**Hand-over after the visit to the limb-fitting workshop**

They fit people who have lost the left hand below the elbow. They want a powered prosthetic left hand with a wrist rotator. Five digits close separately, and the thumb changes between fist, pinch and key grip without help from the other hand. They will build and service it themselves, about 40 a year. It is a premium product.

**What wearers do with it**
- Carry 1 kg in the fist, or 0.2 kg on any one digit's pad. Grip a 70 mm bottle.
- Close a fist in under 1 s.
- Turn the palm 90° each way: half a turn in 4 s unloaded, and 1.3 N m for a stiff door knob.
- Push themselves up on the palm: 200 N.
- Hold a paper cup without crushing it, so the hand must sense how hard each digit presses.
- Change grip programme on the hand itself and see that it has registered.

**When the power fails**
- The grip stays. A straight finger stands 20 N on its pad.
- Someone with a small screwdriver can open a locked digit.

**Limits**
- 670 g without the battery.
- 340 mm from the wearer's socket to the fingertips. Palm no wider than 90 mm, thumb apart.
- Supply 11.1 V. A standing firm grip draws 30 W at most.
- Worn all day indoors, against sweat. It is not washed.

**What it joins**
- The wearer's socket ends in a flat face with four M3 screws on a 36 mm circle.
- Battery and two skin electrodes sit in that socket. They reach the hand through one plug in the middle of the face: two supply poles, four signal poles.

**Workshop and looks**
- A damaged finger is changed on the bench without stripping the hand.
- Wearers want a technical look, with no imitation skin.

**Design reasoning**

## What the tasks ask of each joint

The fingertip sets the finger drive. The pad lies 90 mm from the knuckle and 32 mm from the middle joint, and the tip is coupled to the knuckle at 1.26:1. A pad force therefore loads the drive over 90 + 1.26 × 32 = 130 mm.

- 0.2 kg on a pad: 1.96 N × 0.130 m = 0.255 N m, plus about 0.02 for the finger's own weight and its return spring.
- 20 N without power: 2.6 N m. I size the locked load path for 3.4 N m.
- 200 N in the palm, 91 mm ahead of the wrist bearing: 18 N m.

## The choices that shape the hand

| Question | Taken | Weighed against it | Why that loses |
|---|---|---|---|
| Finger motors | In the first phalanx | In the palm, with cords | A finger change would mean re-rigging cords |
| Holding without power | Worm gear | Brake | Only 6.3 mm is free behind the motor, and its lead turns there |
| Middle joint | Tendon and return spring | Rigid link | A knock that folds the tip would go into the gear teeth |
| Wrist drive | Two 10 mm motors | One | 1.9 mN m × 2461 × 0.20, less 0.2 for seal and wires, is 0.74 N m; 1.3 is asked |
| Wrist bearing | One crossed roller bearing | Two ball bearings | They need a span, which moves the hand away from the elbow |
| Thumb's seven wires | Outside the wrist | Through the shaft | Six round one are 3.3 mm across; the bore is 3.1 |

## One worm size for every axis

All driven axes use a 10 mm, 12 V coreless gearmotor, a 1:1 mitre pair and the same single-start worm. Drive efficiencies of 20 to 22.5% are estimates.

| Axis | Needs, N m | Reduction | Gives, rated / peak, N m |
|---|---|---|---|
| Finger knuckle | 0.28 | 49 × 19 = 931 | 0.3 / 0.7 |
| Thumb flexion | 1.96 N × 65 mm = 0.13, plus its weight | 931 | 0.3 / 0.7 |
| Thumb swing | 1.96 N × 84 mm = 0.16, plus its weight | 88 × 19 = 1672 | 0.5 / 1 |
| Wrist | 1.3 | 107 × 23 = 2461, twice | 1.5 / 1.9 |

A digit's peak is 0.81 A × 4.2 mN m/A × 931 × 0.225 = 0.71 N m.

The worm has a 5.3 mm pitch circle and a 1.57 mm lead, so the tangent of its lead angle is 0.094. With its plain thrust face it locks down to a friction of 0.094 / (1/cos 25° + 1.5/2.65), about 0.06; the drag in its journals brings that down to 0.05.

At 3.4 N m a tooth bears 3.4 / 0.00475 = 716 N. A straight-toothed wheel would touch the worm in a point. I throat the wheels so that the teeth bear along lines, and make the sectors of nitrided steel. The key behind each sector takes 3.4 / 0.00335 = 1015 N on 4 × 1.7 mm, or 150 MPa; 7075-T6 yields at 503.

A slot in the worm's end faces a hole in the gear hood. One turn of a screwdriver opens the digit by 19°. The back shell would cover that hole on a finger bent less than about 35°, so it has a slot 3.2 mm wide above each finger's worm, open to its front edge.

## A fingertip on a cord

A 1 mm braided Vectran tendon winds on the knuckle block at 4.4 mm radius and pulls the tip at 3.5 mm. At 3.4 N m on a straight finger it carries 26 N × 32 / 3.5 = 240 N. I estimate 410 N at the worst bend, against 850 N at its ends. A hollow screw sets its length.

The silicone cap floats round the link's stem on a shoulder washer. It touches the stem only through a small puck on a film force sensor, so the sensor sees the grip.

## A thumb that changes grip

The thumb's carrier swings 68° about an axis along the palm, on two pins in sintered bushes. The thumb itself bends 82°. The ball of the thumb is a cover that turns with the carrier.

## A frame inside thin shells

Printed shells should not carry 200 N in bending. A milled frame does: a spine 5 mm wide and 13 to 17 mm deep runs to a beam that all four knuckle blocks stand on. A strut 28 mm across from its foot stiffens it sideways. I estimate 155 MPa in the frame under 200 N.

## Turning the wrist with wires across it

Two worms face each other on one bronze wheel, so their side forces cancel. The bearing's static rating is 43 N m against 18.

The thumb's wires and the power pair cross outside. Each run lies in a loop round a loose roller, which an elastic cord draws back. Only the thin serial link goes through the shaft.

A controller board in the rear tube drives wrist and thumb. A driver board in the back of the hand drives fingers and swing. A lit touch button in the palm changes programmes, and a slide switch cuts every drive.

Three power plugs go into the controller, with two wires each. In equal housings they could be swapped, and a swapped battery plug would bypass fuse and switch. So the switch's plug has two poles, the hand's three and the battery's four. The battery's fits no other socket, and all three go in only when each is in its own.

## Materials for forty hands a year

At this number machining and printing need no costly tools. Only the soft caps get moulds.

| Pieces | Material | Process and what it asks |
|---|---|---|
| Frame, strut, barrels, brackets, knuckle blocks, tip links, carrier, worm housings, wrist flange | 7075-T6, anodised | Milled or turned; inside corners keep a cutter's radius |
| Platform, drum, drum cap, cage, rear frame, adapter, spacers, collars, bezel, bearing nut and clamp | 6061-T6, anodised | Turned, then drilled or milled |
| Worms | 16MnCr5 | Turned, case-hardened, ground and polished |
| Sectors | 31CrMoV9 | Turned; teeth milled on five axes, clocked from the key slot; nitrided |
| Wrist wheel | Bronze CuAl10 | Turned, bore broached to two flats; teeth milled on five axes, clocked from those flats |
| Bushes, sleeves; worm plugs | Phosphor bronze; brass | Turned |
| Tendon screws, studs | Stainless 303 | Turned |
| Finger and thumb caps | Silicone | Moulded; a core forms the inside |
| Shells, covers, hoods, guards | Translucent resin | Printed, left matt; screws that end in them get glued inserts |
| Rollers; lens; boards | Acetal; acrylic; FR4 | Turned; laser-cut; etched |

Polished metal digits and frosted shells give the technical look. Motors, mitre gears, the crossed roller bearing, sensors, connectors, springs and standard screws are bought.

## Putting it together, and changing a finger

Each finger is built whole, with motor, gears and knuckle block. Two screws from the back of the frame hold it, and its lead plugs into the driver board. Only the back shell comes off to change it.

In the wrist, a throated wheel cannot be screwed in between two worms. The two housings close on it from the sides and go on the drum cap together. A setting sleeve holds the wheel level while the shaft is bonded into it. The controller goes in last, and the adapter closes the tube.

## Check against the brief

| Target | Verdict |
|---|---|
| 1 kg in the fist, 0.2 kg on a pad | Met by calculation. Pad: 0.28 N m, rated 0.3; the motor's lasting torque gives 1.9 mN m × 931 × 0.225 = 0.40. Fist: even on one finger's pad 1 kg asks 9.81 N × 0.130 m = 1.3 N m, and the locked worm is sized for 3.4 |
| 70 mm bottle | Laid out for 80 mm; to be tested |
| Fist in 1 s | Met by calculation, unloaded. Four fingers: 90° / 160°/s = 0.56 s. The thumb closes after them, from 70° off the palm, if it is already swung across. The shut fingers' backs stand 33 mm further out than its knuckle, 55 mm ahead of it: arctan 33/55 = 31°, and its pad adds about 4°. So it meets them after 35° of its 82°: 0.56 + 35° / 160°/s = 0.78 s; their clearance is to be tested. From right aside the thumb first swings 68° / 90°/s = 0.76 s, which makes 0.98 s: too close to call, and to be timed before release |
| Wrist: 90° each way, half turn in 4 s, 1.3 N m | Met by calculation: 180° / 58°/s = 3.1 s; 1.5 N m |
| 200 N on the palm | Bearing: 3.1 kN against 200 + 2 × 18.2 / 0.0277 = 1514 N, twice the need; frame, palm shell and screwed joints to be tested, also under repeated pushes |
| Grip stays without power; 20 N on a locked finger | Tendon and key: 26 N at 3.4 N m, by calculation. Bending in the sector's teeth and the worm's 2 mm journals must still be worked out. The grip stays while the greased worm's friction is above 0.05, which must be measured |
| Opening by screwdriver | Fingers: met at any bend, through the back shell's slots. Thumb: met when it is bent about 35° or more; missed nearer open, where its cover hides the hole. The cover needs a slot there, and the thumb's plug with its wires and the cover's front screw post must make way |
| Sensing each digit's press | Sensor in every cap; to be tested |
| Grip change; programme button | Met: powered swing over 68°, lit button; how the pads meet in pinch and key grip is to be tested |
| 670 g | Missed: about 754 g estimated. The wrist's turned parts must be thinned as far as 200 N allows; would the workshop accept what stays over? |
| 340 mm long, 90 mm wide | Met: 303 mm; 82 mm with the lower stud |
| 11.1 V, 30 W | Voltage met. Power met by calculation: after 0.3 s at their limits the drives switch off and the worms hold, so a standing grip draws only what the two boards need, 2 × (3.3 V × 0.15 A + 0.1 W) = 1.2 W. During those 0.3 s five digits and the swing take 28.7 W, the boards about 1 W, and the bridges' losses come on top: briefly more than 30 W |
| Socket face and plug | Screws and poles met: four M3 on 36 mm, two supply and four signal poles. Open: the socket's head, 11 mm across, stands 4 mm out of the face; ask whether the wearer's plug lies that deep, or sink the head |
| Finger change | Met: three screws for the back shell, two for the finger, one plug |
| Built and serviced by the workshop, 40 a year | Open: ask who does the five-axis milling, grinding and nitriding |
| Sweat | Anodised and sealed; to be tested |
| Cost | Not costed |

What stays open with this layout, or must still change:
- There is no slip clutch. Four fingers at their peak press on the thumb with 4 × 0.7 = 2.8 N m at equal arms, and I estimate 3.3 at worst: a clutch there would have to hold that and slip before 3.4. Beside each sector only 0.3 mm is free. The hand is not for leaning on with the fingertips. A stumbling wearer will still do it, and may break a digit: the wearer's instructions forbid leaning, and send the hand to the workshop for a check after every fall. That doesn't remove the hazard: room must be found for a clutch, unless the workshop, still to be asked, agrees to do without.
- The thumb's screwdriver slot holds up release; like the thinner wrist parts, it is not yet in the model that follows.
- A straight fingertip presses with 0.7 / 0.130 = 5.4 N at most.
- In a full fist the caps stand about 16 mm off the palm, so thinner things must be pinched.
- Thumb and index cross paths. The controller keeps them in order: the index closes only while the thumb is open, and the thumb closes fully only when it is swung across.
- The gear pairs have no proven life yet; they must be run under load before release.

design.py (build123d, millimetres) builds the pieces and their assembly, and ends with product, the parts list, where each made piece names the folder of its shop programs. Its other words: bodies: what moves as one, the first standing still; joins: how the copies of a body hold; joints: a tree, each at 0 in the pose drawn; couples: gears, screws, belts and cables; springs: their two ends; cables: drawn only; order: each copy with the way it comes from, and how far; show: about six seconds of the product at work; stands: false if it is held, hung or bolted down; mounted: what a wall, door or bench holds; part_of: the larger machine; yearly: how many are made in a year; spec: the ratings, loads, sizes and flows of such a product; drives: what moves each axis; tools: tool points with their payload. Part 1 of 4:

FILE: design.py
"""Powered prosthetic left hand with a wrist rotator: five worm-driven digits, a swinging thumb, frosted shells."""

import functools
import math
from bisect import bisect
from collections import namedtuple
from itertools import accumulate

from build123d import *


# A drilled hole: its mouth, its way in, the drill, and the thread and countersink if it has them.
Bore = namedtuple("Bore", "at along d depth thread thread_depth sink", defaults=(0, 0, 0))
CORE = {2: 1.6, 2.5: 2.05, 3: 2.5}  # tap drills
PITCH = {2: 0.4, 2.5: 0.45, 3: 0.5}
SINK = {2: 4.5, 2.5: 5.6, 3: 6.7}  # heads to ISO 10642
PRESS, RUNNING = 0.02, 0.03  # interference and play of reamed and turned fits
LIGHT_PRESS = 0.01  # steel pins in 7075: 165 MPa round the thinnest eye, half of what cracks it in sweat along its grain


def tapped(at, along, size, length, run_out=1.2, sink=0):
    return Bore(at, along, CORE[size], length + run_out, size, length, sink)


def insert_hole(at, along, size, depth):
    # For a glued brass insert, which is 1 larger than its thread
    return Bore(at, along, size + 1.05, depth)


def around(x, radius, angle):
    """A point round the X axis; the angle runs from +Y to +Z."""
    return (x, radius * math.cos(math.radians(angle)), radius * math.sin(math.radians(angle)))


def inward(angle):
    return around(0, -1, angle)


# ---------------------------------------------------------------- pose and axes
# The hand's frame: origin in the flange's face, X to the fingertips, Y out of the back of the hand, Z to the thumb.
HAND = Pos(0, 0, 36.8)
KNUCKLE_Y = -2.2
Finger = namedtuple("Finger", "x z splay bend")
FINGERS = {"index": Finger(76, 34, 4, 15), "middle": Finger(92.5, 16, -1.5, 9), "ring": Finger(92.5, -2.5, -3, 5), "little": Finger(73.5, -21, -6, 24)}
KNUCKLE_RANGE = 90
PHALANX = 58  # knuckle to middle joint
SWING_Y, SWING_Z = -10.5, 10  # the thumb's swing axis
SWING_POSE, SWING_RANGE = 37, (-15, 53)  # from +Z toward the palm's normal
THUMB_PIVOT = (44.8, 23.9)  # along and across the swing axis
THUMB_OPEN, THUMB_BEND, THUMB_RANGE = 70, 47, 82  # wide open, it lets a bottle of 80 lie against the palm
WRIST_RANGE = 90  # each way, as far as the outside wires allow

# ---------------------------------------------------------------- worm drive, one size for all seven axes
MODULE, PRESSURE_ANGLE = 0.5, 25  # 25 degrees for a thick root
WORM_PITCH_D, WORM_LEAD = 5.3, math.pi * MODULE  # a lead angle of 5.4 degrees: with its plain thrust face it locks itself down to a friction of 0.05
WORM_D, WORM_ROOT, WORM_GROOVE = WORM_PITCH_D + 2 * MODULE, WORM_PITCH_D - 2.5 * MODULE, 0.2
WORM_HALF, WORM_SHOULDER, THRUST_D, WORM_EDGE = 3, 3.5, 3.9, 0.1
RELEASE_SLOT, RELEASE_HOLE, RELEASE_WAY = (0.5, 0.8), 2.6, 3.2  # a screwdriver turns the worm through the hood; the way is the back shell's slot for it
JOURNAL, SHAFT_FLAT = 2, 0.7  # the flat stands this far from the axis
BEARING_D, BEARING_L = 5, 3  # seat of a bronze bush
BEARING_END = WORM_SHOULDER + BEARING_L
WORM_BUSH_L = BEARING_L - RUNNING
WORM_BUSH_STEPS, WORM_BUSH_BORES = [(0, WORM_BUSH_L, BEARING_D - RUNNING)], [(0, WORM_BUSH_L, JOURNAL + RUNNING)]
MITRE_MODULE, MITRE_TEETH, MITRE_BACK, MITRE_FRONT = 0.4, 14, 4.5, 2.1  # back and front faces from the apex
APEX = BEARING_END + MITRE_BACK  # worm's middle to the motor's axis
WORM_STEPS = [(-BEARING_END, -WORM_SHOULDER, JOURNAL), (-WORM_SHOULDER, -WORM_HALF, THRUST_D), (-WORM_HALF, WORM_HALF, WORM_D), (WORM_HALF, WORM_SHOULDER, THRUST_D), (WORM_SHOULDER, APEX - MITRE_FRONT, JOURNAL)]
FINE_D, FINE_PITCH = 7, 0.5  # M7 x 0.5: motor nose and plug
CHAMBER = FINE_D - FINE_PITCH
CASE_FOOT, CASE_TOP, CASE_HALF = -7.7, 7.4, 4.5  # the worm's case, along and across the worm
SHOULDER_BORE = 3.8
PLUG_LENGTH, PLUG_NOSE, PLUG_SLOT = -WORM_SHOULDER - CASE_FOOT, (5.8, 0.9), (1, 0.5)
PLUG_BORES = [(0, PLUG_LENGTH - BEARING_L, SHOULDER_BORE), (PLUG_LENGTH - BEARING_L, PLUG_LENGTH, BEARING_D)]
MOTOR_D, MOTOR_NOSE, MOTOR_FACE, MOTOR_WALL = 10, 2, 6.7, 2.2  # the face is measured from the apex
MOTOR_SEAT, MOTOR_ROOM = 10.05, 10.4  # the bracket locates the motor; the barrel stands clear of it
GEARHEAD = {"Digit": 13.5, "Swing": 16.9, "Wrist": 16.9}  # two stages or three
MOTOR_CAN, ENCODER = 20, 4.5
SECTOR_CENTRES, WHEEL_CENTRES, SECTOR_W, WHEEL_W = 7.5, 8.5, 5, 4
# Sectors and wrist wheel are throated, and their teeth envelop the worm. They are formed as by a worm 0.05 larger in radius, which keeps the load off their ends.
THROAT_R, CROWNING, TOOTH_DEPTH, GAP_WRAP = 3, 0.05, (WORM_D - WORM_ROOT) / 2, 50
Wheel = namedtuple("Wheel", "teeth centres width throat_d outside_d edge backlash gaps")
SECTOR = Wheel(19, SECTOR_CENTRES, SECTOR_W, 10.7, 11, 0.5, 0.04, range(12))  # teeth only where a worm runs: the rim stays whole beside the key slot
# The wrist's wheel stands 0.05 out of full mesh and has 0.11 of backlash: it may lie 0.13 off the middle between its two worms, with their journals' play, where the fits add up to 0.11 at worst.
WRIST_WHEEL = Wheel(23, WHEEL_CENTRES, WHEEL_W, 12.6, 12.9, 0.2, 0.11, None)
SECTOR_FLAT, KEY_W, KEY_TOP = 4.2, 2.5, 2.4  # flat and key slot, from the sector's axis
PIN = 3  # dowel pin ISO 2338
BUSH_D, BUSH_L, BUSH_FLANGE, BUSH_T = 4.5, 2.45, 6.5, 0.5
PIN_SEAT, DOWEL = PIN - LIGHT_PRESS, 2.5
DOWEL_SEAT, DOWEL_SLIP = DOWEL - LIGHT_PRESS, DOWEL + PRESS
BUSH_STEPS = [(-BUSH_L, 0, BUSH_D + PRESS), (0, BUSH_T, BUSH_FLANGE)]

# Worm housing of swing and wrist: the worm lies along Y, the motor along +X, the wheel on the +Z side
HOUSING_EAR, HOUSING_ROUND, HOUSING_WALL_R, HOUSING_CLEAR = -9, 2, 4.8, 6.65
HOUSING_SCREWS, HOUSING_DOWEL = [(-3.8, -6.5), (3.8, -6.5)], (0, -6.5)
SWING_WORM_ANGLE = 30
WRIST_MOTOR_ANGLES = (135, 315)  # two drives face each other on the wrist's wheel: each has half the load, and their side forces cancel
WRIST_WORM_ANGLES = [a - math.degrees(math.atan(WHEEL_CENTRES / APEX)) for a in WRIST_MOTOR_ANGLES]

# ---------------------------------------------------------------- digits: origin on the knuckle, X along the digit, Y to its back
BRACKET_HALF, LUG_R = 5, 3.9
HEAD_HALF, HEAD_UNDER, HEAD_FRONT, HEAD_ROUND = 6.2, 4.9, 5.7, 3
HEAD_BACK = MOTOR_FACE - MOTOR_WALL - SECTOR_CENTRES
MOTOR_X = MOTOR_FACE - SECTOR_CENTRES
SPIGOT_D, SPIGOT_END, SPIGOT_SCREW_X = 12, 12.7, 10.6
SLOT_HALF, SLOT_R, SLOT_ROUND, SLOT_WAY = 2.8, 5.65, 1, -20  # the sector's room between the lugs
GUIDE_AT, GUIDE_D, GUIDE_RIM = (2.5, 8.6), 4, 6.2  # the tendon's guide, whose groove is deeper than a slack tendon is thick
BLOCK_HALF, CHEEK_IN, CHEEK_R = 8, BRACKET_HALF + BUSH_T + 0.05, 4.7
FOOT_TOP, FOOT_FACE, FOOT_FRONT, FOOT_ROUND = -8.2, -12.2, 1.8, 3
TAIL_TOP, TAIL_SHOULDER, TAIL_END = -8.8, -14.8, -22
RIB_BACK, RIB_TOP, KEY_HALF = -2.6, -SECTOR_FLAT - 0.02, 2
RIB_RELIEF = (3.2, 0.5)  # the cutter runs into the rib's corners, which the bracket passes: across, and its centre behind the rib
BLOCK_SCREWS, BLOCK_WELL = [(-18.4, -3), (-18.4, 3)], (4.2, 1.2)  # their heads sit in wells in the back of the frame
TENDON_D, TENDON_Z, TENDON_GROOVE = 1, 6.8, 1.2
GROOVE_END, GROOVE_RUN_OUT = 168, 5  # where the cheek's groove runs out, above the lug, and with what radius
KNUCKLE_DRUM, TIP_DRUM = 3.9, 3
TIP_RATIO = round((KNUCKLE_DRUM + TENDON_D / 2) / (TIP_DRUM + TENDON_D / 2), 2)
TENDON_LUG, TENDON_SCREW_WAY = ((-7.8, RIB_BACK), (-9, -3.5), (5.2, 9.3)), 3.2  # takes the hollow screw that sets the tendon's length
TENDON_SEAT = tapped((-5.6, TENDON_LUG[1][0], 7.2), (0, 1, 0), 3, 6.6, 0.8)
TENDON_SCREW_L, TENDON_SCREW_BORE, TENDON_SOCKET, TENDON_SCREW_SLOT = 7, 1.1, (1.8, 6), (1, 0.8)  # the socket's bore and depth
TENDON_SCREW_Y = FOOT_FACE + 1.4  # its slotted end, in the middle of 2.8 of travel: 46 degrees at the middle joint
# The motor's lead is pressed into two clamps, one on the bracket and one on the block, and set there in silicone. Between them it crosses the knuckle's axis, so that it bends and never slides
LEAD_D, HEAD_CLAMP, BLOCK_CLAMP = 1.1, ((-1.4, 1.4), (9.2, 12), (-8.4, -HEAD_HALF)), ((-14.5, -11.5), (FOOT_TOP, 2.2), (-BLOCK_HALF, -CHEEK_IN))
CLAMP_DEPTH = 1.6
BLOCK_BORES = [tapped((x, FOOT_FACE, z), (0, 1, 0), 2, 4.4, 0.6) for x, z in BLOCK_SCREWS]
HOOD_WALL, HOOD_TOP, HOOD_PLAY = 0.8, 15.9, 0.05

RING_END, COLLAR_AT, COLLAR_END, TUBE_END = 14, 26, 35, 48.5
RING_D, BARREL_D, TUBE_D, CAVITY_END = 17, 14, 12, 43.5
TUBE_BEVEL, TUBE_LINE = 2.5, (44.3, 44.9, 11.4)  # the palm side of the tube's end makes room for the bent tip; the line round that end
TONGUE_HALF, TONGUE_R, SLIT_HALF, SLIT_END, BRIDGE_END = 3, 3.9, 1.9, 8.5, 4.5  # slit and bridge from the middle joint
BARREL_STEPS = [(HEAD_FRONT, RING_END, RING_D), (RING_END, COLLAR_AT, BARREL_D), (COLLAR_AT, PHALANX + TONGUE_R, TUBE_D)]
BARREL_BORES = [(HEAD_FRONT, SPIGOT_END + 0.3, SPIGOT_D), (SPIGOT_END + 0.3, CAVITY_END, MOTOR_ROOM)]
LINE_GROOVE = (7, 8.1, 15.5)  # from, to, root of the black ring
WAY_W, WAY_IN_RING, WAY_IN_BARREL = 1.6, 6.55, 6.05  # grooves for tendon and lead
LEAD_EXIT = (33.5, CAVITY_END, 3.2)  # from, to, wide: the motor's plug passes it
TENDON_FLAT = (45, 5.3)
SCALLOP_X, SCALLOP_Z, SCALLOP_FLOOR, SCALLOP_W = (17, 24), 5.2, -4, 2
RING_FLAT, TUBE_VENT = ((9, 13), -8.1), Bore(around(37, TUBE_D / 2, 140), inward(140), 1, 1.3)  # the sunk field round the root ring's screw, and the pinhole beside the collar
LOCK_X = 21
SENSOR_WAY, SENSOR_WAY_D = 1.6, 2.2  # off the axis, toward the back; the sensor's plug passes it
RING_SCREW_ANGLES, RING_SCREW_L, RING_SCREW_TIP = (180, 270), 2.5, 0.3
CONE_HOLE, CONE_DRAW = 1.2, 0.1  # the screws' cones meet holes that lie a little behind them, and so draw the barrel against its shoulder
BARREL_HOLES = [*(tapped(around(SPIGOT_SCREW_X, RING_D / 2, a), inward(a), 2, 3.5, 0.6) for a in RING_SCREW_ANGLES), tapped(around(LOCK_X, BARREL_D / 2, 180), inward(180), 3, 3.2, 0.8), Bore((PHALANX - SLIT_END, SENSOR_WAY, 0), (-1, 0, 0), SENSOR_WAY_D, 7), TUBE_VENT]
COLLAR_D, COLLAR_GROOVE, COLLAR_NOTCH, COLLAR_CORD = 17.5, (27.2, 32, 15.5), 7.15, 1.5
COLLAR_STEPS, COLLAR_BORES = [(COLLAR_AT, COLLAR_END, COLLAR_D)], [(COLLAR_AT, COLLAR_END, TUBE_D + 0.05)]
COLLAR_RINGS = 3
GUARD_R, GUARD_ROOM, GUARD_SPAN, GUARD_RAIL = 8.8, 7.5, (-25, 124), 9
SLEEVE_D = 4
SLEEVE_STEPS = [(-TONGUE_HALF, TONGUE_HALF, SLEEVE_D + PRESS)]
SPRING_WIRE, SPRING_R, SPRING_TURNS, SPRING_PITCH, SPRING_LEG = 0.45, 2.55, 6, 0.47, 6.7
BRIDGE_Y = 2.75  # the spring's legs press on it

# Tip link and cap: origin on the middle joint
LINK_HALF, LINK_R, FORK_HALF, DRUM_TOP = 4.3, 4.4, 3.1, 5.7
FORK_THROUGH, FORK_END, LINK_BODY, STEM_HALF, LINK_END, LEAD_WAY = 5.2, 9, 12, 2.2, 36.5, 3.2
LINK_BORES = [tapped((LINK_END, 0, 0), (-1, 0, 0), 2, 5.5)]
EYE_POST, EYE_POST_D = (5, 2.2), 2.6  # the tendon's spliced eye lies round it, under the cap and outside the fork
SENSOR_L, SENSOR_W, SENSOR_T, SENSOR_X = 8, 3, 0.3, 32
SENSOR_PLUG_L, SENSOR_PLUG_W, SENSOR_PLUG_T, SENSOR_PLUG_X = 4.5, 1.7, 1.2, 17
PUCK_L, PUCK_W, PUCK_SQUEEZE = 7, 2.5, 0.1  # the cap's inside touches the stem only here, on the sensor
CAP_D, CAP_TIP_D, CAP_END, CAP_ROOT, CAP_FLOAT = 16.8, 14.8, 42.5, -6.4, 0.5
DISH_D, DISH_FLOOR_D, DISH_FLOOR, DISH_T = 11.5, 7, 38, 1.4
CAP_WASHER = [(0, DISH_FLOOR + 0.1 - LINK_END, 3), (DISH_FLOOR + 0.1 - LINK_END, DISH_FLOOR + 0.6 - LINK_END, 6)]  # a shoulder washer: the screw doesn't clamp the cap
CAP_NOTCH_END, DRUM_NOTCH_END = 8.2, EYE_POST[0] + EYE_POST_D / 2 + TENDON_D + 0.2  # the root is open on the palm side, so that the joint can bend

THUMB_RING_END, THUMB_BARREL_END, THUMB_CAVITY_END, THUMB_NECK_END, THUMB_CORE_END = 22, 45, 47.5, 49.5, 68
THUMB_RING_D, THUMB_BARREL_D, THUMB_NECK_D, THUMB_CORE_D = 19.5, 15, 13, 6.4
THUMB_NAIL = (56, 0.3)  # the core is flat under the nail: from, off the axis
THUMB_BORES = [BARREL_BORES[0], (BARREL_BORES[0][1], THUMB_CAVITY_END, MOTOR_ROOM)]
THUMB_STEPS = [(HEAD_FRONT, THUMB_RING_END, THUMB_RING_D), (THUMB_RING_END, THUMB_BARREL_END, THUMB_BARREL_D), (THUMB_BARREL_END, THUMB_NECK_END, THUMB_NECK_D), (THUMB_NECK_END, THUMB_CORE_END, THUMB_CORE_D)]
THUMB_GROOVE = (16, 17.1, 18)
THUMB_WIRE_X, THUMB_WIRE_ANGLE, THUMB_LOCK_X, THUMB_LOCK_ANGLE = 41, -45, 19.5, 55
THUMB_FLUTE = ((25, 42), 4.3, 5.5)  # along the barrel's side: from and to, off the axis, floor
THUMB_SENSOR_X, THUMB_SENSOR_PLUG_X, THUMB_SENSOR_WAY = 63.5, 54, -3.4
GROMMET, LINER = (5, 3.6, 3), (3, 2, 23)  # outside, inside, length; both are slit, and go in after the plugs have passed their holes
THUMB_HOLES = [*(tapped(around(SPIGOT_SCREW_X, THUMB_RING_D / 2, a), inward(a), 2, 4.7, 0.6) for a in RING_SCREW_ANGLES), tapped(around(THUMB_LOCK_X, THUMB_RING_D / 2, THUMB_LOCK_ANGLE), inward(THUMB_LOCK_ANGLE), 3, 6, 0.8),
               Bore(around(THUMB_WIRE_X, THUMB_BARREL_D / 2, THUMB_WIRE_ANGLE), inward(THUMB_WIRE_ANGLE), GROMMET[0], 3.2), Bore((THUMB_NECK_END, THUMB_SENSOR_WAY, 0), (-1, 0, 0), SENSOR_WAY_D, 3)]
# x, from and to across the thumb, from and to from pad to nail, fullness
THUMB_CAP_ROWS = [(44, -9, 9, -10.5, 10.5, 2.4), (48, -9, 9, -12.5, 9.5, 2.4), (53, -8.5, 8.5, -13.5, 6.5, 2.3), (59, -8, 8, -14, 3.6, 2.3), (65, -7.5, 7.5, -13.5, 2.1, 2.2), (71, -7, 7, -12, 1.8, 2.1),
                  (75, -6.2, 6.2, -10, 1.9, 2), (78, -4.9, 4.9, -7.8, 1.8, 2), (80, -3.2, 3.2, -5.4, 1, 2), (80.8, -1.7, 1.7, -3.7, 0, 2), (81, -0.6, 0.6, -2.5, -1.1, 2)]
NAIL_SIDE, NAIL_PROUD = [(61.5, 6), (62.5, 0.5), (70, -1.4), (77, -1.6), (79.6, -0.3), (79.6, 6)], 0.7  # the nail, seen from the side
ROOT_TAB, ROOT_TAB_HALF = [(44.5, 8.6), (45.3, 11.6), (51, 9), (50.5, 7)], 3

# Thumb carrier: X on the swing axis, Y outward
SWING_SECTOR_X = -1
HUB_FROM, HUB_END, HUB_HALF, HUB_TOP = SWING_SECTOR_X + SECTOR_W / 2 + 0.05, 42.4, 3.6, 5.3
CARRIER_END, CARRIER_POCKET = 53.3, -14.6
CARRIER_SIDE = [(26, HUB_HALF), (HUB_END, HUB_HALF), (HUB_END, 5.2), (CARRIER_END, 16.1), (CARRIER_END, 23), (47, 27.5), (41, 25.5), (39.5, 20.5), (29, 9), (29, HUB_TOP), (26, HUB_TOP)]
SPIGOT_PIN, FAR_PIN = (20, 9), (12, 7)  # length, and how much of it is pressed in
COVER_SCREW_X = (16, 22.5)
CARRIER_BORES = [Bore((HUB_FROM, 0, 0), (1, 0, 0), PIN_SEAT, SPIGOT_PIN[1] + 1), Bore((HUB_END, 0, 0), (-1, 0, 0), PIN_SEAT, FAR_PIN[1] + 1), *(Bore((x, -HUB_HALF, 0), (0, 1, 0), 2.2, 10) for x in COVER_SCREW_X)]
SINTERED_D, SINTERED_L, SINTERED_FLANGE, SINTERED_T, SHIM_T = 6, 4, 9, 1.5, 0.5

# ---------------------------------------------------------------- chassis
PLATFORM_BACK, PLATFORM_FACE, PLATFORM_D = -11.5, SWING_SECTOR_X - CASE_HALF, 38
PLATFORM_STEPS = [(PLATFORM_BACK, PLATFORM_FACE, PLATFORM_D - RUNNING)]
PLATFORM_WAY, LINK_PLUG_D = (7, -3.5), 3  # the serial lead's plug, which passes the wrist's hollow shaft
FRAME_SCREWS, FRAME_DOWEL = [(-9, -12), (4, -12)], (-2.5, -12)
PLATFORM_SCREW_X, PLATFORM_SCREW_ANGLES = -9.3, (175, 265, 355, 105)  # unevenly spaced: the hand is screwed on one way only
# The strut ties the platform to the frame's far end, 30 from the foot's screws: the two take the hand's bending as pull and push.
STRUT_AT, STRUT_D, STRUT_THREAD = (5, 16), 4, 5.5
STRUT_LUG, STRUT_LUG_HALF = (55.5, 63.5), 2.5
STRUT_TOP, STRUT_L = STRUT_AT[0] + STRUT_LUG_HALF, STRUT_LUG[0] - PLATFORM_FACE
PLATE_FACE = KNUCKLE_Y + TAIL_TOP
PLATE_BACK, BEAM_Y, RIB_Y, POST_Y = PLATE_FACE + 4, -4, -2, 2  # the levels of the frame's back
FRAME_FOOT_END, FRAME_FOOT_Z = 5, -16.5
SPINE_Z, SPINE_STEP, KEEL_END = (-13.5, -8.5), 30, 51  # the spine stands out on both sides of the plate; behind, it steps down under the sockets
CREST_Z = (-15.5, -10.5)  # its crest stands aside, so that a driver passes it to the thumb cover's screws
BEAM_X, CROSS_RIB_END, FRAME_END = 54.5, 62, 80  # the thick beam that all knuckles stand on
FAR_LUG_X, FAR_LUG_HALF = (HUB_END + 0.1 + SINTERED_T, 51), 4.5
KEEL_Y = SWING_Y - FAR_LUG_HALF
FRAME_OUTLINE = [(PLATFORM_FACE, FRAME_FOOT_Z), (26, FRAME_FOOT_Z), (44, -24.5), (51, -24.5), (51, -28.5), (FRAME_END, -28.5), (FRAME_END, 42), (BEAM_X, 42), (BEAM_X, SWING_Z + FAR_LUG_HALF),
                 (FAR_LUG_X[0], SWING_Z + FAR_LUG_HALF), (FAR_LUG_X[0], SPINE_Z[1]), (PLATFORM_FACE, SPINE_Z[1])]
RIB_OUTLINE = [(PLATFORM_FACE, SPINE_Z[0]), (CROSS_RIB_END, SPINE_Z[0]), (CROSS_RIB_END, 42), (BEAM_X, 42), (BEAM_X, SPINE_Z[1]), (PLATFORM_FACE, SPINE_Z[1])]
FRAME_ROUND, SEAT_ROUND = 4, 2  # inside corners
FRAME_SEATS = {"index": (-10, 20), "middle": (-10, 13), "ring": (-13, 10), "little": (-20, 10)}  # from and to across each knuckle
PORT_WAY = 6  # the touch button's plug passes it
POSTS, POST_BOSS, POST_L = [(17.5, -13.5), (47, -20.5), (57.5, 21.7)], 6, 8
SHELL_SCREWS = [(37, -18), (51.6, -2.3), (66.5, 20)]
BOARD_T, DRIVER_Y = 1.2, POST_Y + POST_L
DRIVER_OUTLINE = [(13, -17), (44, -24), (51, -24), (51, 17.7), (61, 17.7), (61, 25.2), (51, 25.2), (51, 33.5), (42, 33.5), (13, 17)]
FINGER_SOCKET_X, FINGER_SOCKET_Z = 48, {"index": 28.2, "middle": 10, "ring": -0.8, "little": -11.6}
UNDER_SOCKETS = {"swing": (47.5, -1), "port": (47.5, -10.5), "power": (37, -15.5), "link": (17, -3.5)}

# ---------------------------------------------------------------- palm
WALL, PARTING_Y = 1.5, -9
# x, from and to across the palm, from and to from back to palm side, fullness
PALM_ROWS = [(0.3, -23.5, 23.5, -23.5, 23.5, 2), (8, -24, 24, -23, 22.5, 2.1), (18, -25.5, 27, -22.5, 21, 2.4), (30, -27.5, 33, -22, 20, 3), (43, -30, 40, -22, 19.5, 4.5), (54, -31, 44, -22, 19.5, 6.5), (68, -32, 45, -22, 19.5, 7), (84, -32, 45, -21.5, 19, 7), (98, -32, 45, -21, 18, 7)]
PALM_EDGE = [(72, -40), (72, -12), (81.5, -12), (81.5, 24.5), (77.3, 24.5), (76, 50)]  # the shells' edge at the knuckles
BACK_EDGE = [(75, -40), (75, -11), (95, -11), (95, 24), (79, 24), (77.5, 50)]
THUMB_OPENING = [(8.3, 60), (8.3, 4), (14, -1.4), (24, -3.7), (48.8, -3.7), (48.8, 12), (55.5, 19), (61, 28), (61, 33), (67, 37), (67, 60)]  # the room in which the ball of the thumb turns and its root ring closes
CUFF_SEAM, PORT_BAR = (6.6, 7.6, 0.5), ((60.5, -20, 19), 2.2, 9.5)  # the line round the shells' cuff: from, to, deep; the bar over the port: start, thick, long
PALM_RIDGE = ((42, -16.3, -13), (71, -16.5, -20), 3.4)  # the soft ridge along the heel of the palm: from, to, radius in the middle
THUMB_NOTCH = [(6, -14), (11.5, -4.4), (24, -2.9), (44, -6.6), (61, -14)]  # its edge in the back shell
# x, from and to across the bulge, from and to outward from the swing axis, fullness, widest line
BULGE_ROWS = [(9, -7, 7, -7, 12, 2, 0), (13, -10, 10, -10, 19, 2, 0), (19, -12, 12, -12, 26, 2.4, 6), (27, -13, 13, -13, 35, 3.1, 16), (35, -13, 13, -13, 43, 3.2, 18), (43, -12.5, 12.5, -12, 48, 3.4, 18), (51, -12, 12, -6, 50.5, 3.6, 18), (60, -11.5, 11.5, 2, 52, 3.6, 26)]
# The cover seen from the side. It steps back round the frame's lug, and its mouth stands off the root ring so that the thumb can open
BULGE_EDGE = [(0, -20), (43.5, -20), (43.5, 1), (47, 3), (47, 9), (60, 17.5), (54, 26), (25.5, 36), (25.5, 55.5), (0, 55.5)]
BULGE_ROUNDS = {2: 2, 3: 2, 4: 3, 5: 4, 6: 10}  # corner of that edge: radius
BULGE_OPEN, BULGE_CORNER = (135, 275), 53  # where it is cut away inside the palm
PORT_AT, PORT_PAD_Y, PORT_SEAT_Y, PORT_PAD_D = (66.5, 7), -20, -17.6, 22
PORT_D, PORT_PROUD, PORT_THREAD, PORT_PITCH, LENS_D, LENS_T, PORT_WELL = 20.5, 5.5, 12, 0.75, 12, 1.5, 4
PORT_SCREWS = [(PORT_AT[0] + 13 * math.cos(math.radians(a)), PORT_AT[1] + 13 * math.sin(math.radians(a))) for a in (-57, -22, 22, 57)]
DOME_X, DOME_Y, DOME_R, DOME_H, DOME_Z = 85.3, -14.8, 9.3, 9.5, (-1.8, 16.2)
KNUCKLE_PLATE_T = 1.3
STUD_D, STUD_L, STUD_THREAD, STUD_RELIEF = 4, 13, 5.5, (-1, 0, 1.8)
LOWER_STUD = (4, -5, -23.8)

# ---------------------------------------------------------------- wrist
FLANGE_D, FLANGE_BACK, FLANGE_CUP = 49, -14, 43
# One crossed roller bearing takes the hand's bending. Its static rating is 43 N m: twice what 200 N in the palm put on it
BEARING_BORE, BEARING_OD, BEARING_W, ROLLER_CIRCLE, ROLLER_D = 20, 36, 8, 27.7, 3
BEARING_FRONT, SHAFT_SHOULDER, DRUM_SHOULDER = -20.5, 23.5, 30.5
BEARING_BACK = BEARING_FRONT - BEARING_W
SEAT_END = BEARING_BACK + 0.9  # the threads' reliefs lie under the bearing's edge, so that nut and ring press on it alone
SHAFT_END, STUB_D, STUB_FLATS, STUB_END, WRIST_WORM_X = -32.3, 7.6, 6.5, -43, -37.5
WHEEL_SEAT = WRIST_WORM_X + WHEEL_W / 2 + 0.2  # the shaft's shoulder stands clear: the wheel is set level with its worms, and bonded there
WHEEL_HUB_D, WHEEL_HUB_BORE, WHEEL_HUB_END, HUB_PLAY, STUB_PLAY = 10.3, 8.5, WHEEL_W / 2 + 2.8, 0.02, 0.06
WHEEL_HUB_INSIDE = [(WHEEL_W / 2, WHEEL_HUB_BORE / 2), (WHEEL_HUB_END - 0.3, WHEEL_HUB_BORE / 2), (WHEEL_HUB_END, WHEEL_HUB_BORE / 2 + 0.3)]
MAGNET = (10, 5, 3)
FLANGE_STEPS = [(STUB_END, STUB_END + MAGNET[2], MAGNET[1] - 0.05), (STUB_END + MAGNET[2], WHEEL_SEAT, STUB_D - STUB_PLAY), (WHEEL_SEAT, SHAFT_END, WHEEL_HUB_BORE - HUB_PLAY), (SHAFT_END, BEARING_FRONT, BEARING_BORE), (BEARING_FRONT, FLANGE_BACK, SHAFT_SHOULDER), (FLANGE_BACK, 0, FLANGE_D)]
FLANGE_BORES = [(STUB_END, -27, LINK_PLUG_D + 0.1), (-27, -15, 16), (-15, PLATFORM_BACK, 18), (PLATFORM_BACK, PLATFORM_FACE - 0.5, PLATFORM_D), (PLATFORM_FACE - 0.5, 0, FLANGE_CUP)]
FLANGE_GROOVE = (-7.5, -6.4, 47)
NUT_D, NUT_L, CLAMP_RING_D, CLAMP_RING_L, RING_EDGE, SPANNER_SLOT = 25, 3, 37, 2.2, 0.2, (3, 0.6)  # a nut M20 x 0.5 clamps the inner ring, a ring M37 x 0.5 the split outer one
NUT_RELIEF, RING_RELIEF, RING_THREAD_END = (BEARING_BACK, SEAT_END, BEARING_BORE - 0.8), (BEARING_BACK, SEAT_END, CLAMP_RING_D + 0.2), BEARING_BACK - 2.6
# In front of the bearing a screw in the drum reaches toward the shaft, where two pins meet it 4 degrees past the wrist's range
STOP_X, STOP_ANGLE, STOP_SCREW_L, STOP_PIN_IN = -18.3, WRIST_RANGE + 17, 8, 3.4
STOP_PINS = [Bore(around(STOP_X, SHAFT_SHOULDER / 2, a), inward(a), DOWEL_SEAT, 4.6) for a in (STOP_ANGLE, -STOP_ANGLE)]
FLANGE_HOLES = [tapped(around(PLATFORM_SCREW_X, FLANGE_D / 2, a), inward(a), 2.5, 6.6, 0.8) for a in PLATFORM_SCREW_ANGLES]
DRUM_D, DRUM_NOSE, SEAL_T, DRUM_END, CAP_END_X, SPIGOT_FACE = 43, -14.3, 2.5, -46.5, -52, -40.5
SEAL_SEAT = FLANGE_BACK - SEAL_T + 0.2  # the felt dust seal is squeezed 8%: 10 N, which drag with 0.05 N m
SEAL_BORE = 38  # it is stretched over the drum's nose
DRUM_STEPS = [(DRUM_END, SEAL_SEAT, DRUM_D), (SEAL_SEAT, DRUM_NOSE, 39)]
DRUM_BORES = [(DRUM_END, SPIGOT_FACE + 0.2, 40), (SPIGOT_FACE + 0.2, RING_THREAD_END, 39), (RING_THREAD_END, SEAT_END, CLAMP_RING_D), (SEAT_END, BEARING_FRONT, BEARING_OD), (BEARING_FRONT, DRUM_NOSE, DRUM_SHOULDER)]
DRUM_GROOVE = (-38.6, -37, 41)
CAP_SCREW_X, CAP_SCREW_ANGLES, COVER_POST_X = -43.4, (48, 100, 228, 280), (-22, -49.8)
DRUM_HOLES = [*(Bore(around(CAP_SCREW_X, DRUM_D / 2, a), inward(a), 2.2, 3, sink=SINK[2]) for a in CAP_SCREW_ANGLES), *(tapped(around(COVER_POST_X[0], DRUM_D / 2, a), inward(a), 2, 4.4, 0.6) for a in (90, 270)), tapped(around(STOP_X, DRUM_D / 2, 0), inward(0), 3, 7.5, 0.8)]
CAP_FLOOR = WRIST_WORM_X - MOTOR_FACE
DRUM_CAP_STEPS = [(CAP_END_X, DRUM_END, DRUM_D - 0.6), (DRUM_END, SPIGOT_FACE, 40 - RUNNING)]
DRUM_CAP_BORES = [(CAP_END_X, -48, 24), (-48, CAP_FLOOR, MAGNET[0] + 0.5), (CAP_FLOOR, SPIGOT_FACE, 33)]  # the magnet goes on through it
CAP_GAPS = [(a - 25, a + 82) for a in WRIST_MOTOR_ANGLES]  # the rim is open where the worm housings stand
SPACER_R, SPACER_ANGLES, SPACER_D, SPACER_L = 18.3, [22.5 + 45 * k for k in range(8)], 5, 9
SENSOR_ANGLE = WRIST_WORM_ANGLES[1]  # between the housings
CAGE_FACE, CAGE_END, CAGE_D, CAGE_BORE = CAP_END_X - SPACER_L, -73, 42, 31.5
CAGE_STEPS, CAGE_BORES = [(CAGE_END, CAGE_FACE, CAGE_D)], [(CAGE_END, CAGE_FACE, CAGE_BORE)]
CAGE_VENTS = [Bore(around(x, CAGE_D / 2, a + turn), inward(a + turn), 2.5, 6.5) for x, turn in ((-64.5, -5), (-69.5, 5)) for a in range(45, 360, 45)]
MOTOR_R, MOTOR_WAY = math.hypot(WHEEL_CENTRES, APEX), 11
REAR_RING_D, REAR_RING_END, REAR_TUBE_D, REAR_BORE, REAR_WEB, REAR_END = 48, -84, 45, 42, -77.5, -107
REAR_STEPS = [(REAR_END, REAR_RING_END, REAR_TUBE_D), (REAR_RING_END, CAGE_END, REAR_RING_D)]
REAR_BORES = [(REAR_END, REAR_WEB, REAR_BORE), (REAR_WEB, CAGE_END, 22)]
REAR_GROOVE = (-77, -75.9, 46)
WIRE_HOLE_X, WIRE_HOLE_ANGLES, REAR_VENT_ANGLE = -80.3, (171, 98, 82), 140
STANDOFF_R, STANDOFF_ANGLES, STANDOFF_L, STANDOFF_THREAD = 16, (0, 45, 225), 12, 4.5
CONTROLLER_X, CONTROLLER_D = REAR_WEB - STANDOFF_L - BOARD_T, 41
# All its sockets face the tube's open end, where a finger reaches them; the leads lie in three open notches of its rim.
CONTROLLER_SOCKETS = {"wrist": (-10, 2), "second wrist": (7.5, -6), "thumb": (-7.5, 9), "switch": (4, 11.5), "link": (-2.5, -5.2), "angle": (-10.5, -4), "power": (-1.5, -13.3), "battery": (8.5, 6), "electrodes": (-0.7, 0.5)}
NOTCH_ANGLES, NOTCH_W, NOTCH_FLOOR = (90, 188, 300), 6.5, 16.3
ADAPTER_SCREW_X, ADAPTER_SCREW_ANGLES, ADAPTER_END = -104, (30, 150, 270), -110
REAR_HOLES = [*(Bore(around(WIRE_HOLE_X, REAR_RING_D / 2, a), inward(a), GROMMET[0], 4.5) for a in WIRE_HOLE_ANGLES), *(Bore(around(ADAPTER_SCREW_X, REAR_TUBE_D / 2, a), inward(a), 2.7, 3) for a in ADAPTER_SCREW_ANGLES),
              Bore(around(WIRE_HOLE_X, REAR_RING_D / 2, REAR_VENT_ANGLE), inward(REAR_VENT_ANGLE), GROMMET[0], 4.5)]
SLEEVE_OD = 48.6  # the forearm shell
ADAPTER_STEPS = [(ADAPTER_END, REAR_END, SLEEVE_OD), (REAR_END, -101, REAR_BORE - RUNNING)]
ADAPTER_BORES = [(ADAPTER_END, REAR_END, 8), (REAR_END, -101, 32)]
SOCKET_CIRCLE = 36  # four M3 for the wearer's socket
ADAPTER_HOLES = [*(tapped(around(ADAPTER_SCREW_X, REAR_BORE / 2, a), inward(a), 2.5, 6, 0.8) for a in ADAPTER_SCREW_ANGLES), *(tapped(around(ADAPTER_END, SOCKET_CIRCLE / 2, a), (1, 0, 0), 3, 5.5) for a in (45, 135, 225, 315))]

# ---------------------------------------------------------------- forearm covers and fittings
UPPER_SIDE = [(-108, 17), (-108, 33.5), (-98, 37), (-76, 38.6), (-22, 39.3), (-2, 41), (-0.8, 36), (-20, 35), (-20.5, 25), (-83, 23), (-83.5, 17)]
UPPER_SECTION = [(-17.5, 16), (-17, 24), (-13, 37), (-10, 41.2), (10, 41.2), (13, 37), (17, 24), (17.5, 16)]
UPPER_STUD = (-5.5, 0, 41.7)
UPPER_SEAM, ROOF_SEAM, ROOF_RIB, SEAM_DEPTH = (33.8, 34.4), (-93.8, -93.2), ((-24, -22.5), (4, 10), (38.5, 40.2)), 0.4  # along both sides, across the roof, and the rib on it
SWITCH_AT, SWITCH_SIZE, SWITCH_TRAVEL = (-82, -2.5), (10, 16, 6), 3
COUPLER_AT, COUPLER_SIZE = (-41.5, -7.5), (14, 6, 5)
LOWER_SIDE = [(-54, -16), (-55.5, -37), (-3, -37), (-2, -22), (-15, -21.5), (-19, -19.5), (-22, -15)]
LOWER_SECTION = [(-19, -14), (-17.5, -28), (-10, -35.8), (10, -35.8), (17.5, -28), (19, -14)]
COVER_POST_D, COVER_POST_FLOOR = 6.4, 2

SWITCH_TOP, COUPLER_TOP, BUTTON_T = 38.2, 38.8, 1.5
ANGLE_SENSOR_R, ANGLE_LEAD_R, ANGLE_SENSOR_SIZE = 8.7, 8.7, (6.4, 6, 3.5)
# The serial link alone has five poles, the outer two empty, so that its plugs fit no sensor's socket
POLES = {"swing": 6, "port": 3, "power": 2, "link": 5, "wrist": 6, "second wrist": 6, "thumb": 7, "switch": 2, "angle": 3, "battery": 2, "electrodes": 4}
POLE_PITCH = {2: 2, 3: 1, 4: 1, 5: 1, 6: 1, 7: 1.5}  # of the upright sockets; the thumb's takes its wires of 1.1
# The controller's power plugs have two, three and four poles, so that all three go in only when each is in its own socket. These are the empty poles, and the side on which they lie
EMPTY_POLES = {"power": -1, "battery": 2}
THUMB_PLUG_AT, THUMB_PLUG_SLOPE, THUMB_PLUG_D, THUMB_PLUG_L = (18.5, 27.6, -2), 48, 4, 8
NOSE_HOLE = Bore((-1.2, -5.5, 38), (-1, 0, 0), 3, 4, sink=4)
POWER_NOTCH = ((64, 80), (3, 7))  # where the power pair enters the back shell

# The wires that cross the wrist are held at both ends, pressed into slots and set there in silicone. Between, each run lies in a bight round a loose roller, which an elastic cord draws
# back with 1.5 to 3 N: it pays out twice the roller's travel, and takes it in again
WIRE_D, POWER_WIRE_D, CORD_D = 1.1, 1.3, 1
ROLLER_CORE, ROLLER_RIM, ROLLER_W, ROLLER_RIM_T, ROLLER_BORE = 6.6, 8.6, 5.2, 0.5, 1.6
UPPER_ROLLER, LOWER_ROLLER, RING_ROLLER = (-58, -7.9, 28.2), (-45, -7.9, -27), (-83, 5.5, -0.3)  # at rest; they have 34, 21 and 18 of travel
UPPER_PEG, LOWER_PEG, PEG_D, PEG_HEAD = (-101, -7.9, 26.5), (-12, 6, -30), 2.4, 4  # for the cords
KEEPER_SPAN, KEEPER_WALL = (10, 100), 1.2  # a wall that pinches the wires to each cover's front post
RIDGE_CLAMP = ((-5, -1.5), 3.4, 5.4)  # before the thumb's plug: from and to, bore, outside
POWER_CLAMP = ((21, 25), 6, -27.3)  # under the back shell: from and to, and where the pair lies

# ================================================================ building blocks
def contour(steps, edge, inside=False):
    """Points (along, radius) of stepped diameters, with the corners that stand out broken by edge."""
    way, points = -1 if inside else 1, []
    for k, (start, end, d) in enumerate(steps):
        for at, inboard, other in ((start, 1, k - 1), (end, -1, k + 1)):
            rise = way * (d - steps[other][2]) / 2 if 0 <= other < len(steps) else 9
            c = min(edge, 0.6 * rise, (end - start) / 3)
            points += [(at, d / 2 - way * c), (at + inboard * c, d / 2)][::inboard] if c > 0 else [(at, d / 2)]
    return points


def turned_outline(steps, bores=(), edge=0.3):
    """The half section of a turned piece, as points (along, radius)."""
    inner = contour(bores, edge, inside=True) if bores else [(steps[0][0], 0)]
    if not bores or bores[-1][1] < steps[-1][1]:
        inner = (inner[:-2] + [(bores[-1][1], bores[-1][2] / 2), (bores[-1][1], 0)] if bores else inner) + [(steps[-1][1], 0)]
    return contour(steps, edge) + inner[::-1]


def half_section(points, axis="X"):
    """The face to revolve, through points (along, radius)."""
    return Face(Wire.make_polygon([(a, r, 0) if axis == "X" else (r, 0, a) for a, r in points]))


def groove(start, end, root, outside=60, axis="X"):
    return half_section([(start, root / 2), (end, root / 2), (end, outside / 2), (start, outside / 2)], axis)


def outline(points, plane=Plane.XY, radius=0):
    with BuildSketch(plane) as sketch:
        Polygon(*points[:: 1 if sum(a[0] * b[1] - a[1] * b[0] for a, b in zip(points, [*points[1:], points[0]])) > 0 else -1], align=None)
        if radius:
            fillet(sketch.vertices(), radius)
    return sketch.sketch


def block(x, y, z):
    """A box from and to along each axis."""
    return Solid.make_box(x[1] - x[0], y[1] - y[0], z[1] - z[0], Plane((x[0], y[0], z[0])))


def rod(at, along, d, length):
    return Solid.make_cylinder(d / 2, length, Plane(at, z_dir=along))


def drilled(bores):
    """What the drills, taps and countersinks take out. Threads stand at their major diameter."""
    solids = []
    for b in bores:
        mouth = (b.thread or b.d) / 2
        points = [(-0.5, b.sink / 2 + 0.5), (b.sink / 2 - mouth, mouth)] if b.sink else [(-0.5, mouth)]
        points += [(b.thread_depth, mouth), (b.thread_depth, b.d / 2)] if b.thread else []
        points += [(b.depth, b.d / 2), (b.depth + b.d / 2 / math.tan(math.radians(59)), 0), (-0.5, 0)]
        solids.append(Plane(b.at, z_dir=b.along) * Solid.revolve(half_section(points, "Z"), 360, Axis.Z))
    return solids


def spot(place, x=0, y=0, z=0):
    return tuple((place * Pos(x, y, z)).position)


def heading(place, x=0, y=0, z=0):
    return tuple((place * Pos(x, y, z)).position - place.position)


def across(y):
    """The plane of the palm at y, with the hand's X and Z as its axes; it faces out of the palm."""
    return Plane.XZ.offset(-y)


def section(x, y0, y1, z0, z1, n, mid, spans=18):
    """The outline across X at x: y0 to y1 wide at height mid, z0 to z1 high. n: 2 an ellipse, 3 full, 6 nearly square."""
    y, half, edges = (y0 + y1) / 2, (y1 - y0) / 2, []
    for high in (z1 - mid, z0 - mid):
        turns = [k * math.pi / 400 for k in range(401)]
        rise = [abs(math.sin(t)) ** (2 / n) if 0 < k < 400 else 0 for k, t in enumerate(turns)]
        fine = [Vector(x, y + half * math.copysign(abs(math.cos(t)) ** (2 / n), math.cos(t)), mid + high * r) for t, r in zip(turns, rise)]
        run = [0, *accumulate((b - a).length for a, b in zip(fine, fine[1:]))]
        spots = [(bisect(run, s := run[-1] * k / spans) - 1, s) for k in range(1, spans)]
        points = [fine[0], *(fine[i] + (fine[i + 1] - fine[i]) * ((s - run[i]) / (run[i + 1] - run[i])) for i, s in spots), fine[-1]]
        ways = [Vector(0, 0, way * high).normalized() * (run[-1] / spans) for way in (1, -1)]
        edges.append(Edge.make_spline(points, ways, parameters=list(range(spans + 1)), scale=False))
    return Wire(edges)


def even(rows, count):
    """Rows at even steps, on curves that pass through the given ones and never overshoot them."""
    steps = [math.hypot(b[0] - a[0], max(abs(v - u) for u, v in zip(a[1:5], b[1:5]))) for a, b in zip(rows, rows[1:])]
    rates = [[(v - u) / h for u, v in zip(a, b)] for a, b, h in zip(rows, rows[1:], steps)]
    slopes = [rates[0], *([2 * p * q / (p + q) if p * q > 0 else 0 for p, q in zip(a, b)] for a, b in zip(rates, rates[1:])), rates[-1]]
    out = []
    for i in range(count):
        s, k = i * sum(steps) / (count - 1), 0
        while k < len(steps) - 1 and s > steps[k]:
            s, k = s - steps[k], k + 1
        t, h = s / steps[k], steps[k]
        out.append([(1 + 2 * t) * (1 - t) ** 2 * a + t * (1 - t) ** 2 * h * p + t * t * (3 - 2 * t) * b + t * t * (t - 1) * h * q for a, b, p, q in zip(rows[k], rows[k + 1], slopes[k], slopes[k + 1])])
    return out


def body(rows, at, wall=0.0, start=False, sections=20):
    """A smooth solid along X through rows. With wall it is the room inside, which runs past an open end. start closes the first end."""
    rows = [(*r[:6], r[6] if len(r) > 6 else (r[3] + r[4]) / 2) for r in rows]
    if wall:
        near = [(rows[max(k - 1, 0)], rows[min(k + 1, len(rows) - 1)]) for k in range(len(rows))]
        rows = [(r[0], *(r[i] + wall * math.hypot(1, (b[i] - a[i]) / (b[0] - a[0])) * (1 if i % 2 else -1) for i in range(1, 5)), *r[5:]) for r, (a, b) in zip(rows, near)]
        rows = [(rows[0][0] + (wall if start else -1), *rows[0][1:]), *rows[1:-1], (rows[-1][0] + 1, *rows[-1][1:])]
    return Solid.make_loft([at * section(*r) for r in even(rows, sections)])


def wheel_rim(wheel):
    return contour([(-wheel.width / 2, wheel.width / 2, wheel.outside_d)], wheel.edge)


def gap_outline(wheel, z, spans=18):
    """What the worm's thread, thicker by the backlash and with a round crest, rolls out of the wheel at this height."""
    alpha, pitch_r, twist, centres = math.radians(PRESSURE_ANGLE), MODULE * wheel.teeth / 2, WORM_LEAD / (2 * math.pi), wheel.centres + CROWNING
    crest = centres - wheel.throat_d / 2 + TOOTH_DEPTH
    land = WORM_LEAD - WORM_GROOVE + wheel.backlash - (2 * (crest - CROWNING) - WORM_ROOT) * math.tan(alpha)
    root_r = land / 2 * math.cos(alpha) / (1 - math.sin(alpha))

    def rolled(side, run):
        """The thread's point so far from its crest meets the wheel when its normal passes through the pitch point."""
        slope = max(math.pi / 2 - run / root_r, alpha)
        flank = run - root_r * (math.pi / 2 - slope)
        r = crest - root_r * (1 - math.sin(slope)) - flank * math.cos(alpha)
        along = side * (root_r * math.cos(slope) + flank * math.sin(alpha)) + twist * math.asin(z / r)
        reach = math.sqrt(r**2 - z**2)
        aside = (reach + pitch_r - centres) / (side * math.tan(slope) * reach / r + twist * z / r**2)
        return Vector(centres - reach, aside, z).rotate(Axis.Z, math.degrees((along - aside) / pitch_r))

    ends = {side: next(k / 1000 for k in range(3000) if math.hypot(*tuple(rolled(side, k / 1000))[:2]) > wheel.outside_d / 2 + 0.2) for side in (1, -1)}
    left, right = ([rolled(side, end * k / spans) for k in range(spans + 1)] for side, end in ends.items())
    return Wire([Edge.make_spline(left[::-1] + right[1:], parameters=list(range(2 * spans + 1))), Edge.make_line(right[-1], left[-1])])


def worm_wheel(wheel):
    """A throated disc with right-handed teeth: in the middle a gap lies on +X, and a tooth on -X."""
    gap = Solid.make_loft([gap_outline(wheel, WORM_D / 2 * math.sin(math.radians(GAP_WRAP * k / 6))) for k in range(-6, 7)])
    with BuildPart() as disc:
        with BuildSketch(Plane.XZ):
            Polygon((0, -wheel.width / 2), *((r, z) for z, r in wheel_rim(wheel)), (0, wheel.width / 2), align=None)
            with Locations((wheel.throat_d / 2 + THROAT_R, 0)):
                Circle(THROAT_R, mode=Mode.SUBTRACT)
        revolve(axis=Axis.Z)
        for k in wheel.gaps or range(wheel.teeth):
            add(Rot(0, 0, 360 * k / wheel.teeth) * gap, mode=Mode.SUBTRACT)
    return disc.part


# ================================================================ where things stand, in the hand's frame
def knuckle_place(name):
    finger = FINGERS[name]
    return Pos(finger.x, KNUCKLE_Y, finger.z) * Rot(0, -finger.splay, 0)


SWING = Pos(0, SWING_Y, SWING_Z) * Rot(90 + SWING_POSE, 0, 0)
THUMB_SEAT = Pos(*THUMB_PIVOT) * Rot(0, 0, THUMB_OPEN)  # in the carrier
THUMB_PLUG = Pos(THUMB_PLUG_AT) * Rot(0, 0, THUMB_PLUG_SLOPE)  # in the carrier
SWING_DRIVE = Pos(SWING_SECTOR_X, SWING_Y, SWING_Z) * Rot(SWING_WORM_ANGLE, 0, 0) * Pos(0, 0, -SECTOR_CENTRES)
WRIST_DRIVES = [Pos(WRIST_WORM_X, 0, 0) * Rot(a, 0, 0) * Rot(0, 180, 0) * Pos(0, 0, -WHEEL_CENTRES) for a in WRIST_WORM_ANGLES]


def housing_holes(drive, face, way):
    """The two tapped holes and the dowel hole under a worm housing."""
    under = lambda y, z: (face, *spot(drive, 0, y, z)[1:])
    return [*(tapped(under(*s), (way, 0, 0), 2, 5.6, 0.8) for s in HOUSING_SCREWS), Bore(under(*HOUSING_DOWEL), (way, 0, 0), DOWEL_SEAT, 4.2)]


PLATFORM_HOLES = [*housing_holes(SWING_DRIVE, PLATFORM_FACE, -1), Bore((PLATFORM_FACE, SWING_Y, SWING_Z), (-1, 0, 0), SINTERED_D, 7), Bore((PLATFORM_FACE, *FRAME_DOWEL), (-1, 0, 0), DOWEL_SLIP, 7), Bore((PLATFORM_FACE, *PLATFORM_WAY), (-1, 0, 0), LINK_PLUG_D + 0.05, 7)]
PLATFORM_JIG = [*(Bore((PLATFORM_BACK, *s), (1, 0, 0), 2.7, 7, sink=SINK[2.5]) for s in FRAME_SCREWS), *(Bore(around(PLATFORM_SCREW_X, PLATFORM_D / 2, a), inward(a), 2.55, 2.8) for a in PLATFORM_SCREW_ANGLES),
                tapped((PLATFORM_FACE, *STRUT_AT), (-1, 0, 0), 2.5, 7, 0.5)]
BLOCK_SEATS = [spot(knuckle_place(name), x, TAIL_TOP, z) for name in FINGERS for x, z in BLOCK_SCREWS]
FRAME_WELLS = [*((x, PLATE_BACK - BLOCK_WELL[1], z) for x, _, z in BLOCK_SEATS), *((x, PLATE_BACK, z) for x, z in SHELL_SCREWS)]  # where the screws' heads bear
FRAME_HOLES = [*(Bore(at, (0, -1, 0), 2.2, at[1] - PLATE_FACE + 1) for at in FRAME_WELLS), *(tapped((x, POST_Y, z), (0, -1, 0), 2.5, 7) for x, z in POSTS), Bore((PORT_AT[0], BEAM_Y, PORT_AT[1]), (0, -1, 0), PORT_WAY, BEAM_Y - PLATE_FACE + 0.5, sink=PORT_WAY + 1.5)]
FRAME_JIG = [*(tapped((PLATFORM_FACE, *s), (1, 0, 0), 2.5, 7) for s in FRAME_SCREWS), Bore((PLATFORM_FACE, *FRAME_DOWEL), (1, 0, 0), DOWEL_SEAT, 4.6), Bore((FAR_LUG_X[0], SWING_Y, SWING_Z), (1, 0, 0), SINTERED_D, 4.2),
             Bore((STRUT_LUG[1], *STRUT_AT), (-1, 0, 0), 2.7, STRUT_LUG[1] - STRUT_LUG[0] + 0.5)]
HOUSING_HOLES = [housing_holes(drive, CAP_FLOOR, -1) for drive in WRIST_DRIVES]
ANGLE_LEAD_HOLE = Bore(around(CAP_FLOOR, ANGLE_LEAD_R, SENSOR_ANGLE), (-1, 0, 0), GROMMET[0], 4.2)
DRUM_CAP_FRONT = [*HOUSING_HOLES[0], *HOUSING_HOLES[1], *(Bore(around(CAP_FLOOR, MOTOR_R, a), (-1, 0, 0), MOTOR_SEAT, 9) for a in WRIST_MOTOR_ANGLES), ANGLE_LEAD_HOLE]
DRUM_CAP_JIG = [*(tapped(around(CAP_END_X, SPACER_R, a), (1, 0, 0), 2.5, 5.3, 0.8) for a in SPACER_ANGLES), *(tapped(around(CAP_SCREW_X, 20, a), inward(a), 2, 4.3, 0.7) for a in CAP_SCREW_ANGLES),
                *(tapped(around(COVER_POST_X[1], DRUM_CAP_STEPS[0][2] / 2, a), inward(a), 2, 5) for a in (90, 270))]
CAGE_HOLES = [Bore(around(CAGE_FACE, SPACER_R, a), (-1, 0, 0), 2.7, 13) for a in SPACER_ANGLES]
REAR_WEB_HOLES = [*(Bore(around(CAGE_END, SPACER_R, a), (-1, 0, 0), 2.7, 5.5) for a in SPACER_ANGLES), *(tapped(around(CAGE_END, STANDOFF_R, a), (-1, 0, 0), 2.5, 5.5, 0.8) for a in STANDOFF_ANGLES)]
PALM_INSERTS = [*(insert_hole((x, PLATE_FACE, z), (0, -1, 0), 2, 4.7) for x, z in SHELL_SCREWS), *(insert_hole((x, PORT_PAD_Y, z), (0, 1, 0), 2, 6) for x, z in PORT_SCREWS)]
THUMB_INSERTS = [insert_hole((x, HUB_TOP, 0), (0, 1, 0), 2, 6) for x in COVER_SCREW_X]
STUD_INSERTS = [insert_hole(UPPER_STUD, (0, 0, -1), 2.5, 7), insert_hole(LOWER_STUD, (0, 0, 1), 2.5, 7)]


# ================================================================ worm drive
def make_worm():
    """Single start, right-handed; the flat drives its mitre gear. By the slot in its end a locked digit is wound open without power, 19 degrees a turn."""
    flank = (WORM_D - WORM_ROOT + 0.2) / 2 * math.tan(math.radians(PRESSURE_ANGLE))
    gap = half_section([(-WORM_GROOVE / 2, WORM_ROOT / 2), (WORM_GROOVE / 2, WORM_ROOT / 2), (WORM_GROOVE / 2 + flank, WORM_D / 2 + 0.1), (-WORM_GROOVE / 2 - flank, WORM_D / 2 + 0.1)], "Z")
    turn = Solid.sweep(gap, Wire([Edge.make_helix(WORM_LEAD, WORM_LEAD, WORM_PITCH_D / 2)]), is_frenet=True)
    with BuildPart() as worm:
        revolve(half_section(turned_outline(WORM_STEPS, edge=WORM_EDGE), "Z"), Axis.Z)
        for k in range(-3, 3):
            add(Pos(0, 0, k * WORM_LEAD) * turn, mode=Mode.SUBTRACT)
        add(block((SHAFT_FLAT, 2), (-2, 2), (BEARING_END, APEX)), mode=Mode.SUBTRACT)
        add(block((-2, 2), (-RELEASE_SLOT[0] / 2, RELEASE_SLOT[0] / 2), (APEX - MITRE_FRONT - RELEASE_SLOT[1], APEX)), mode=Mode.SUBTRACT)
    return worm.part
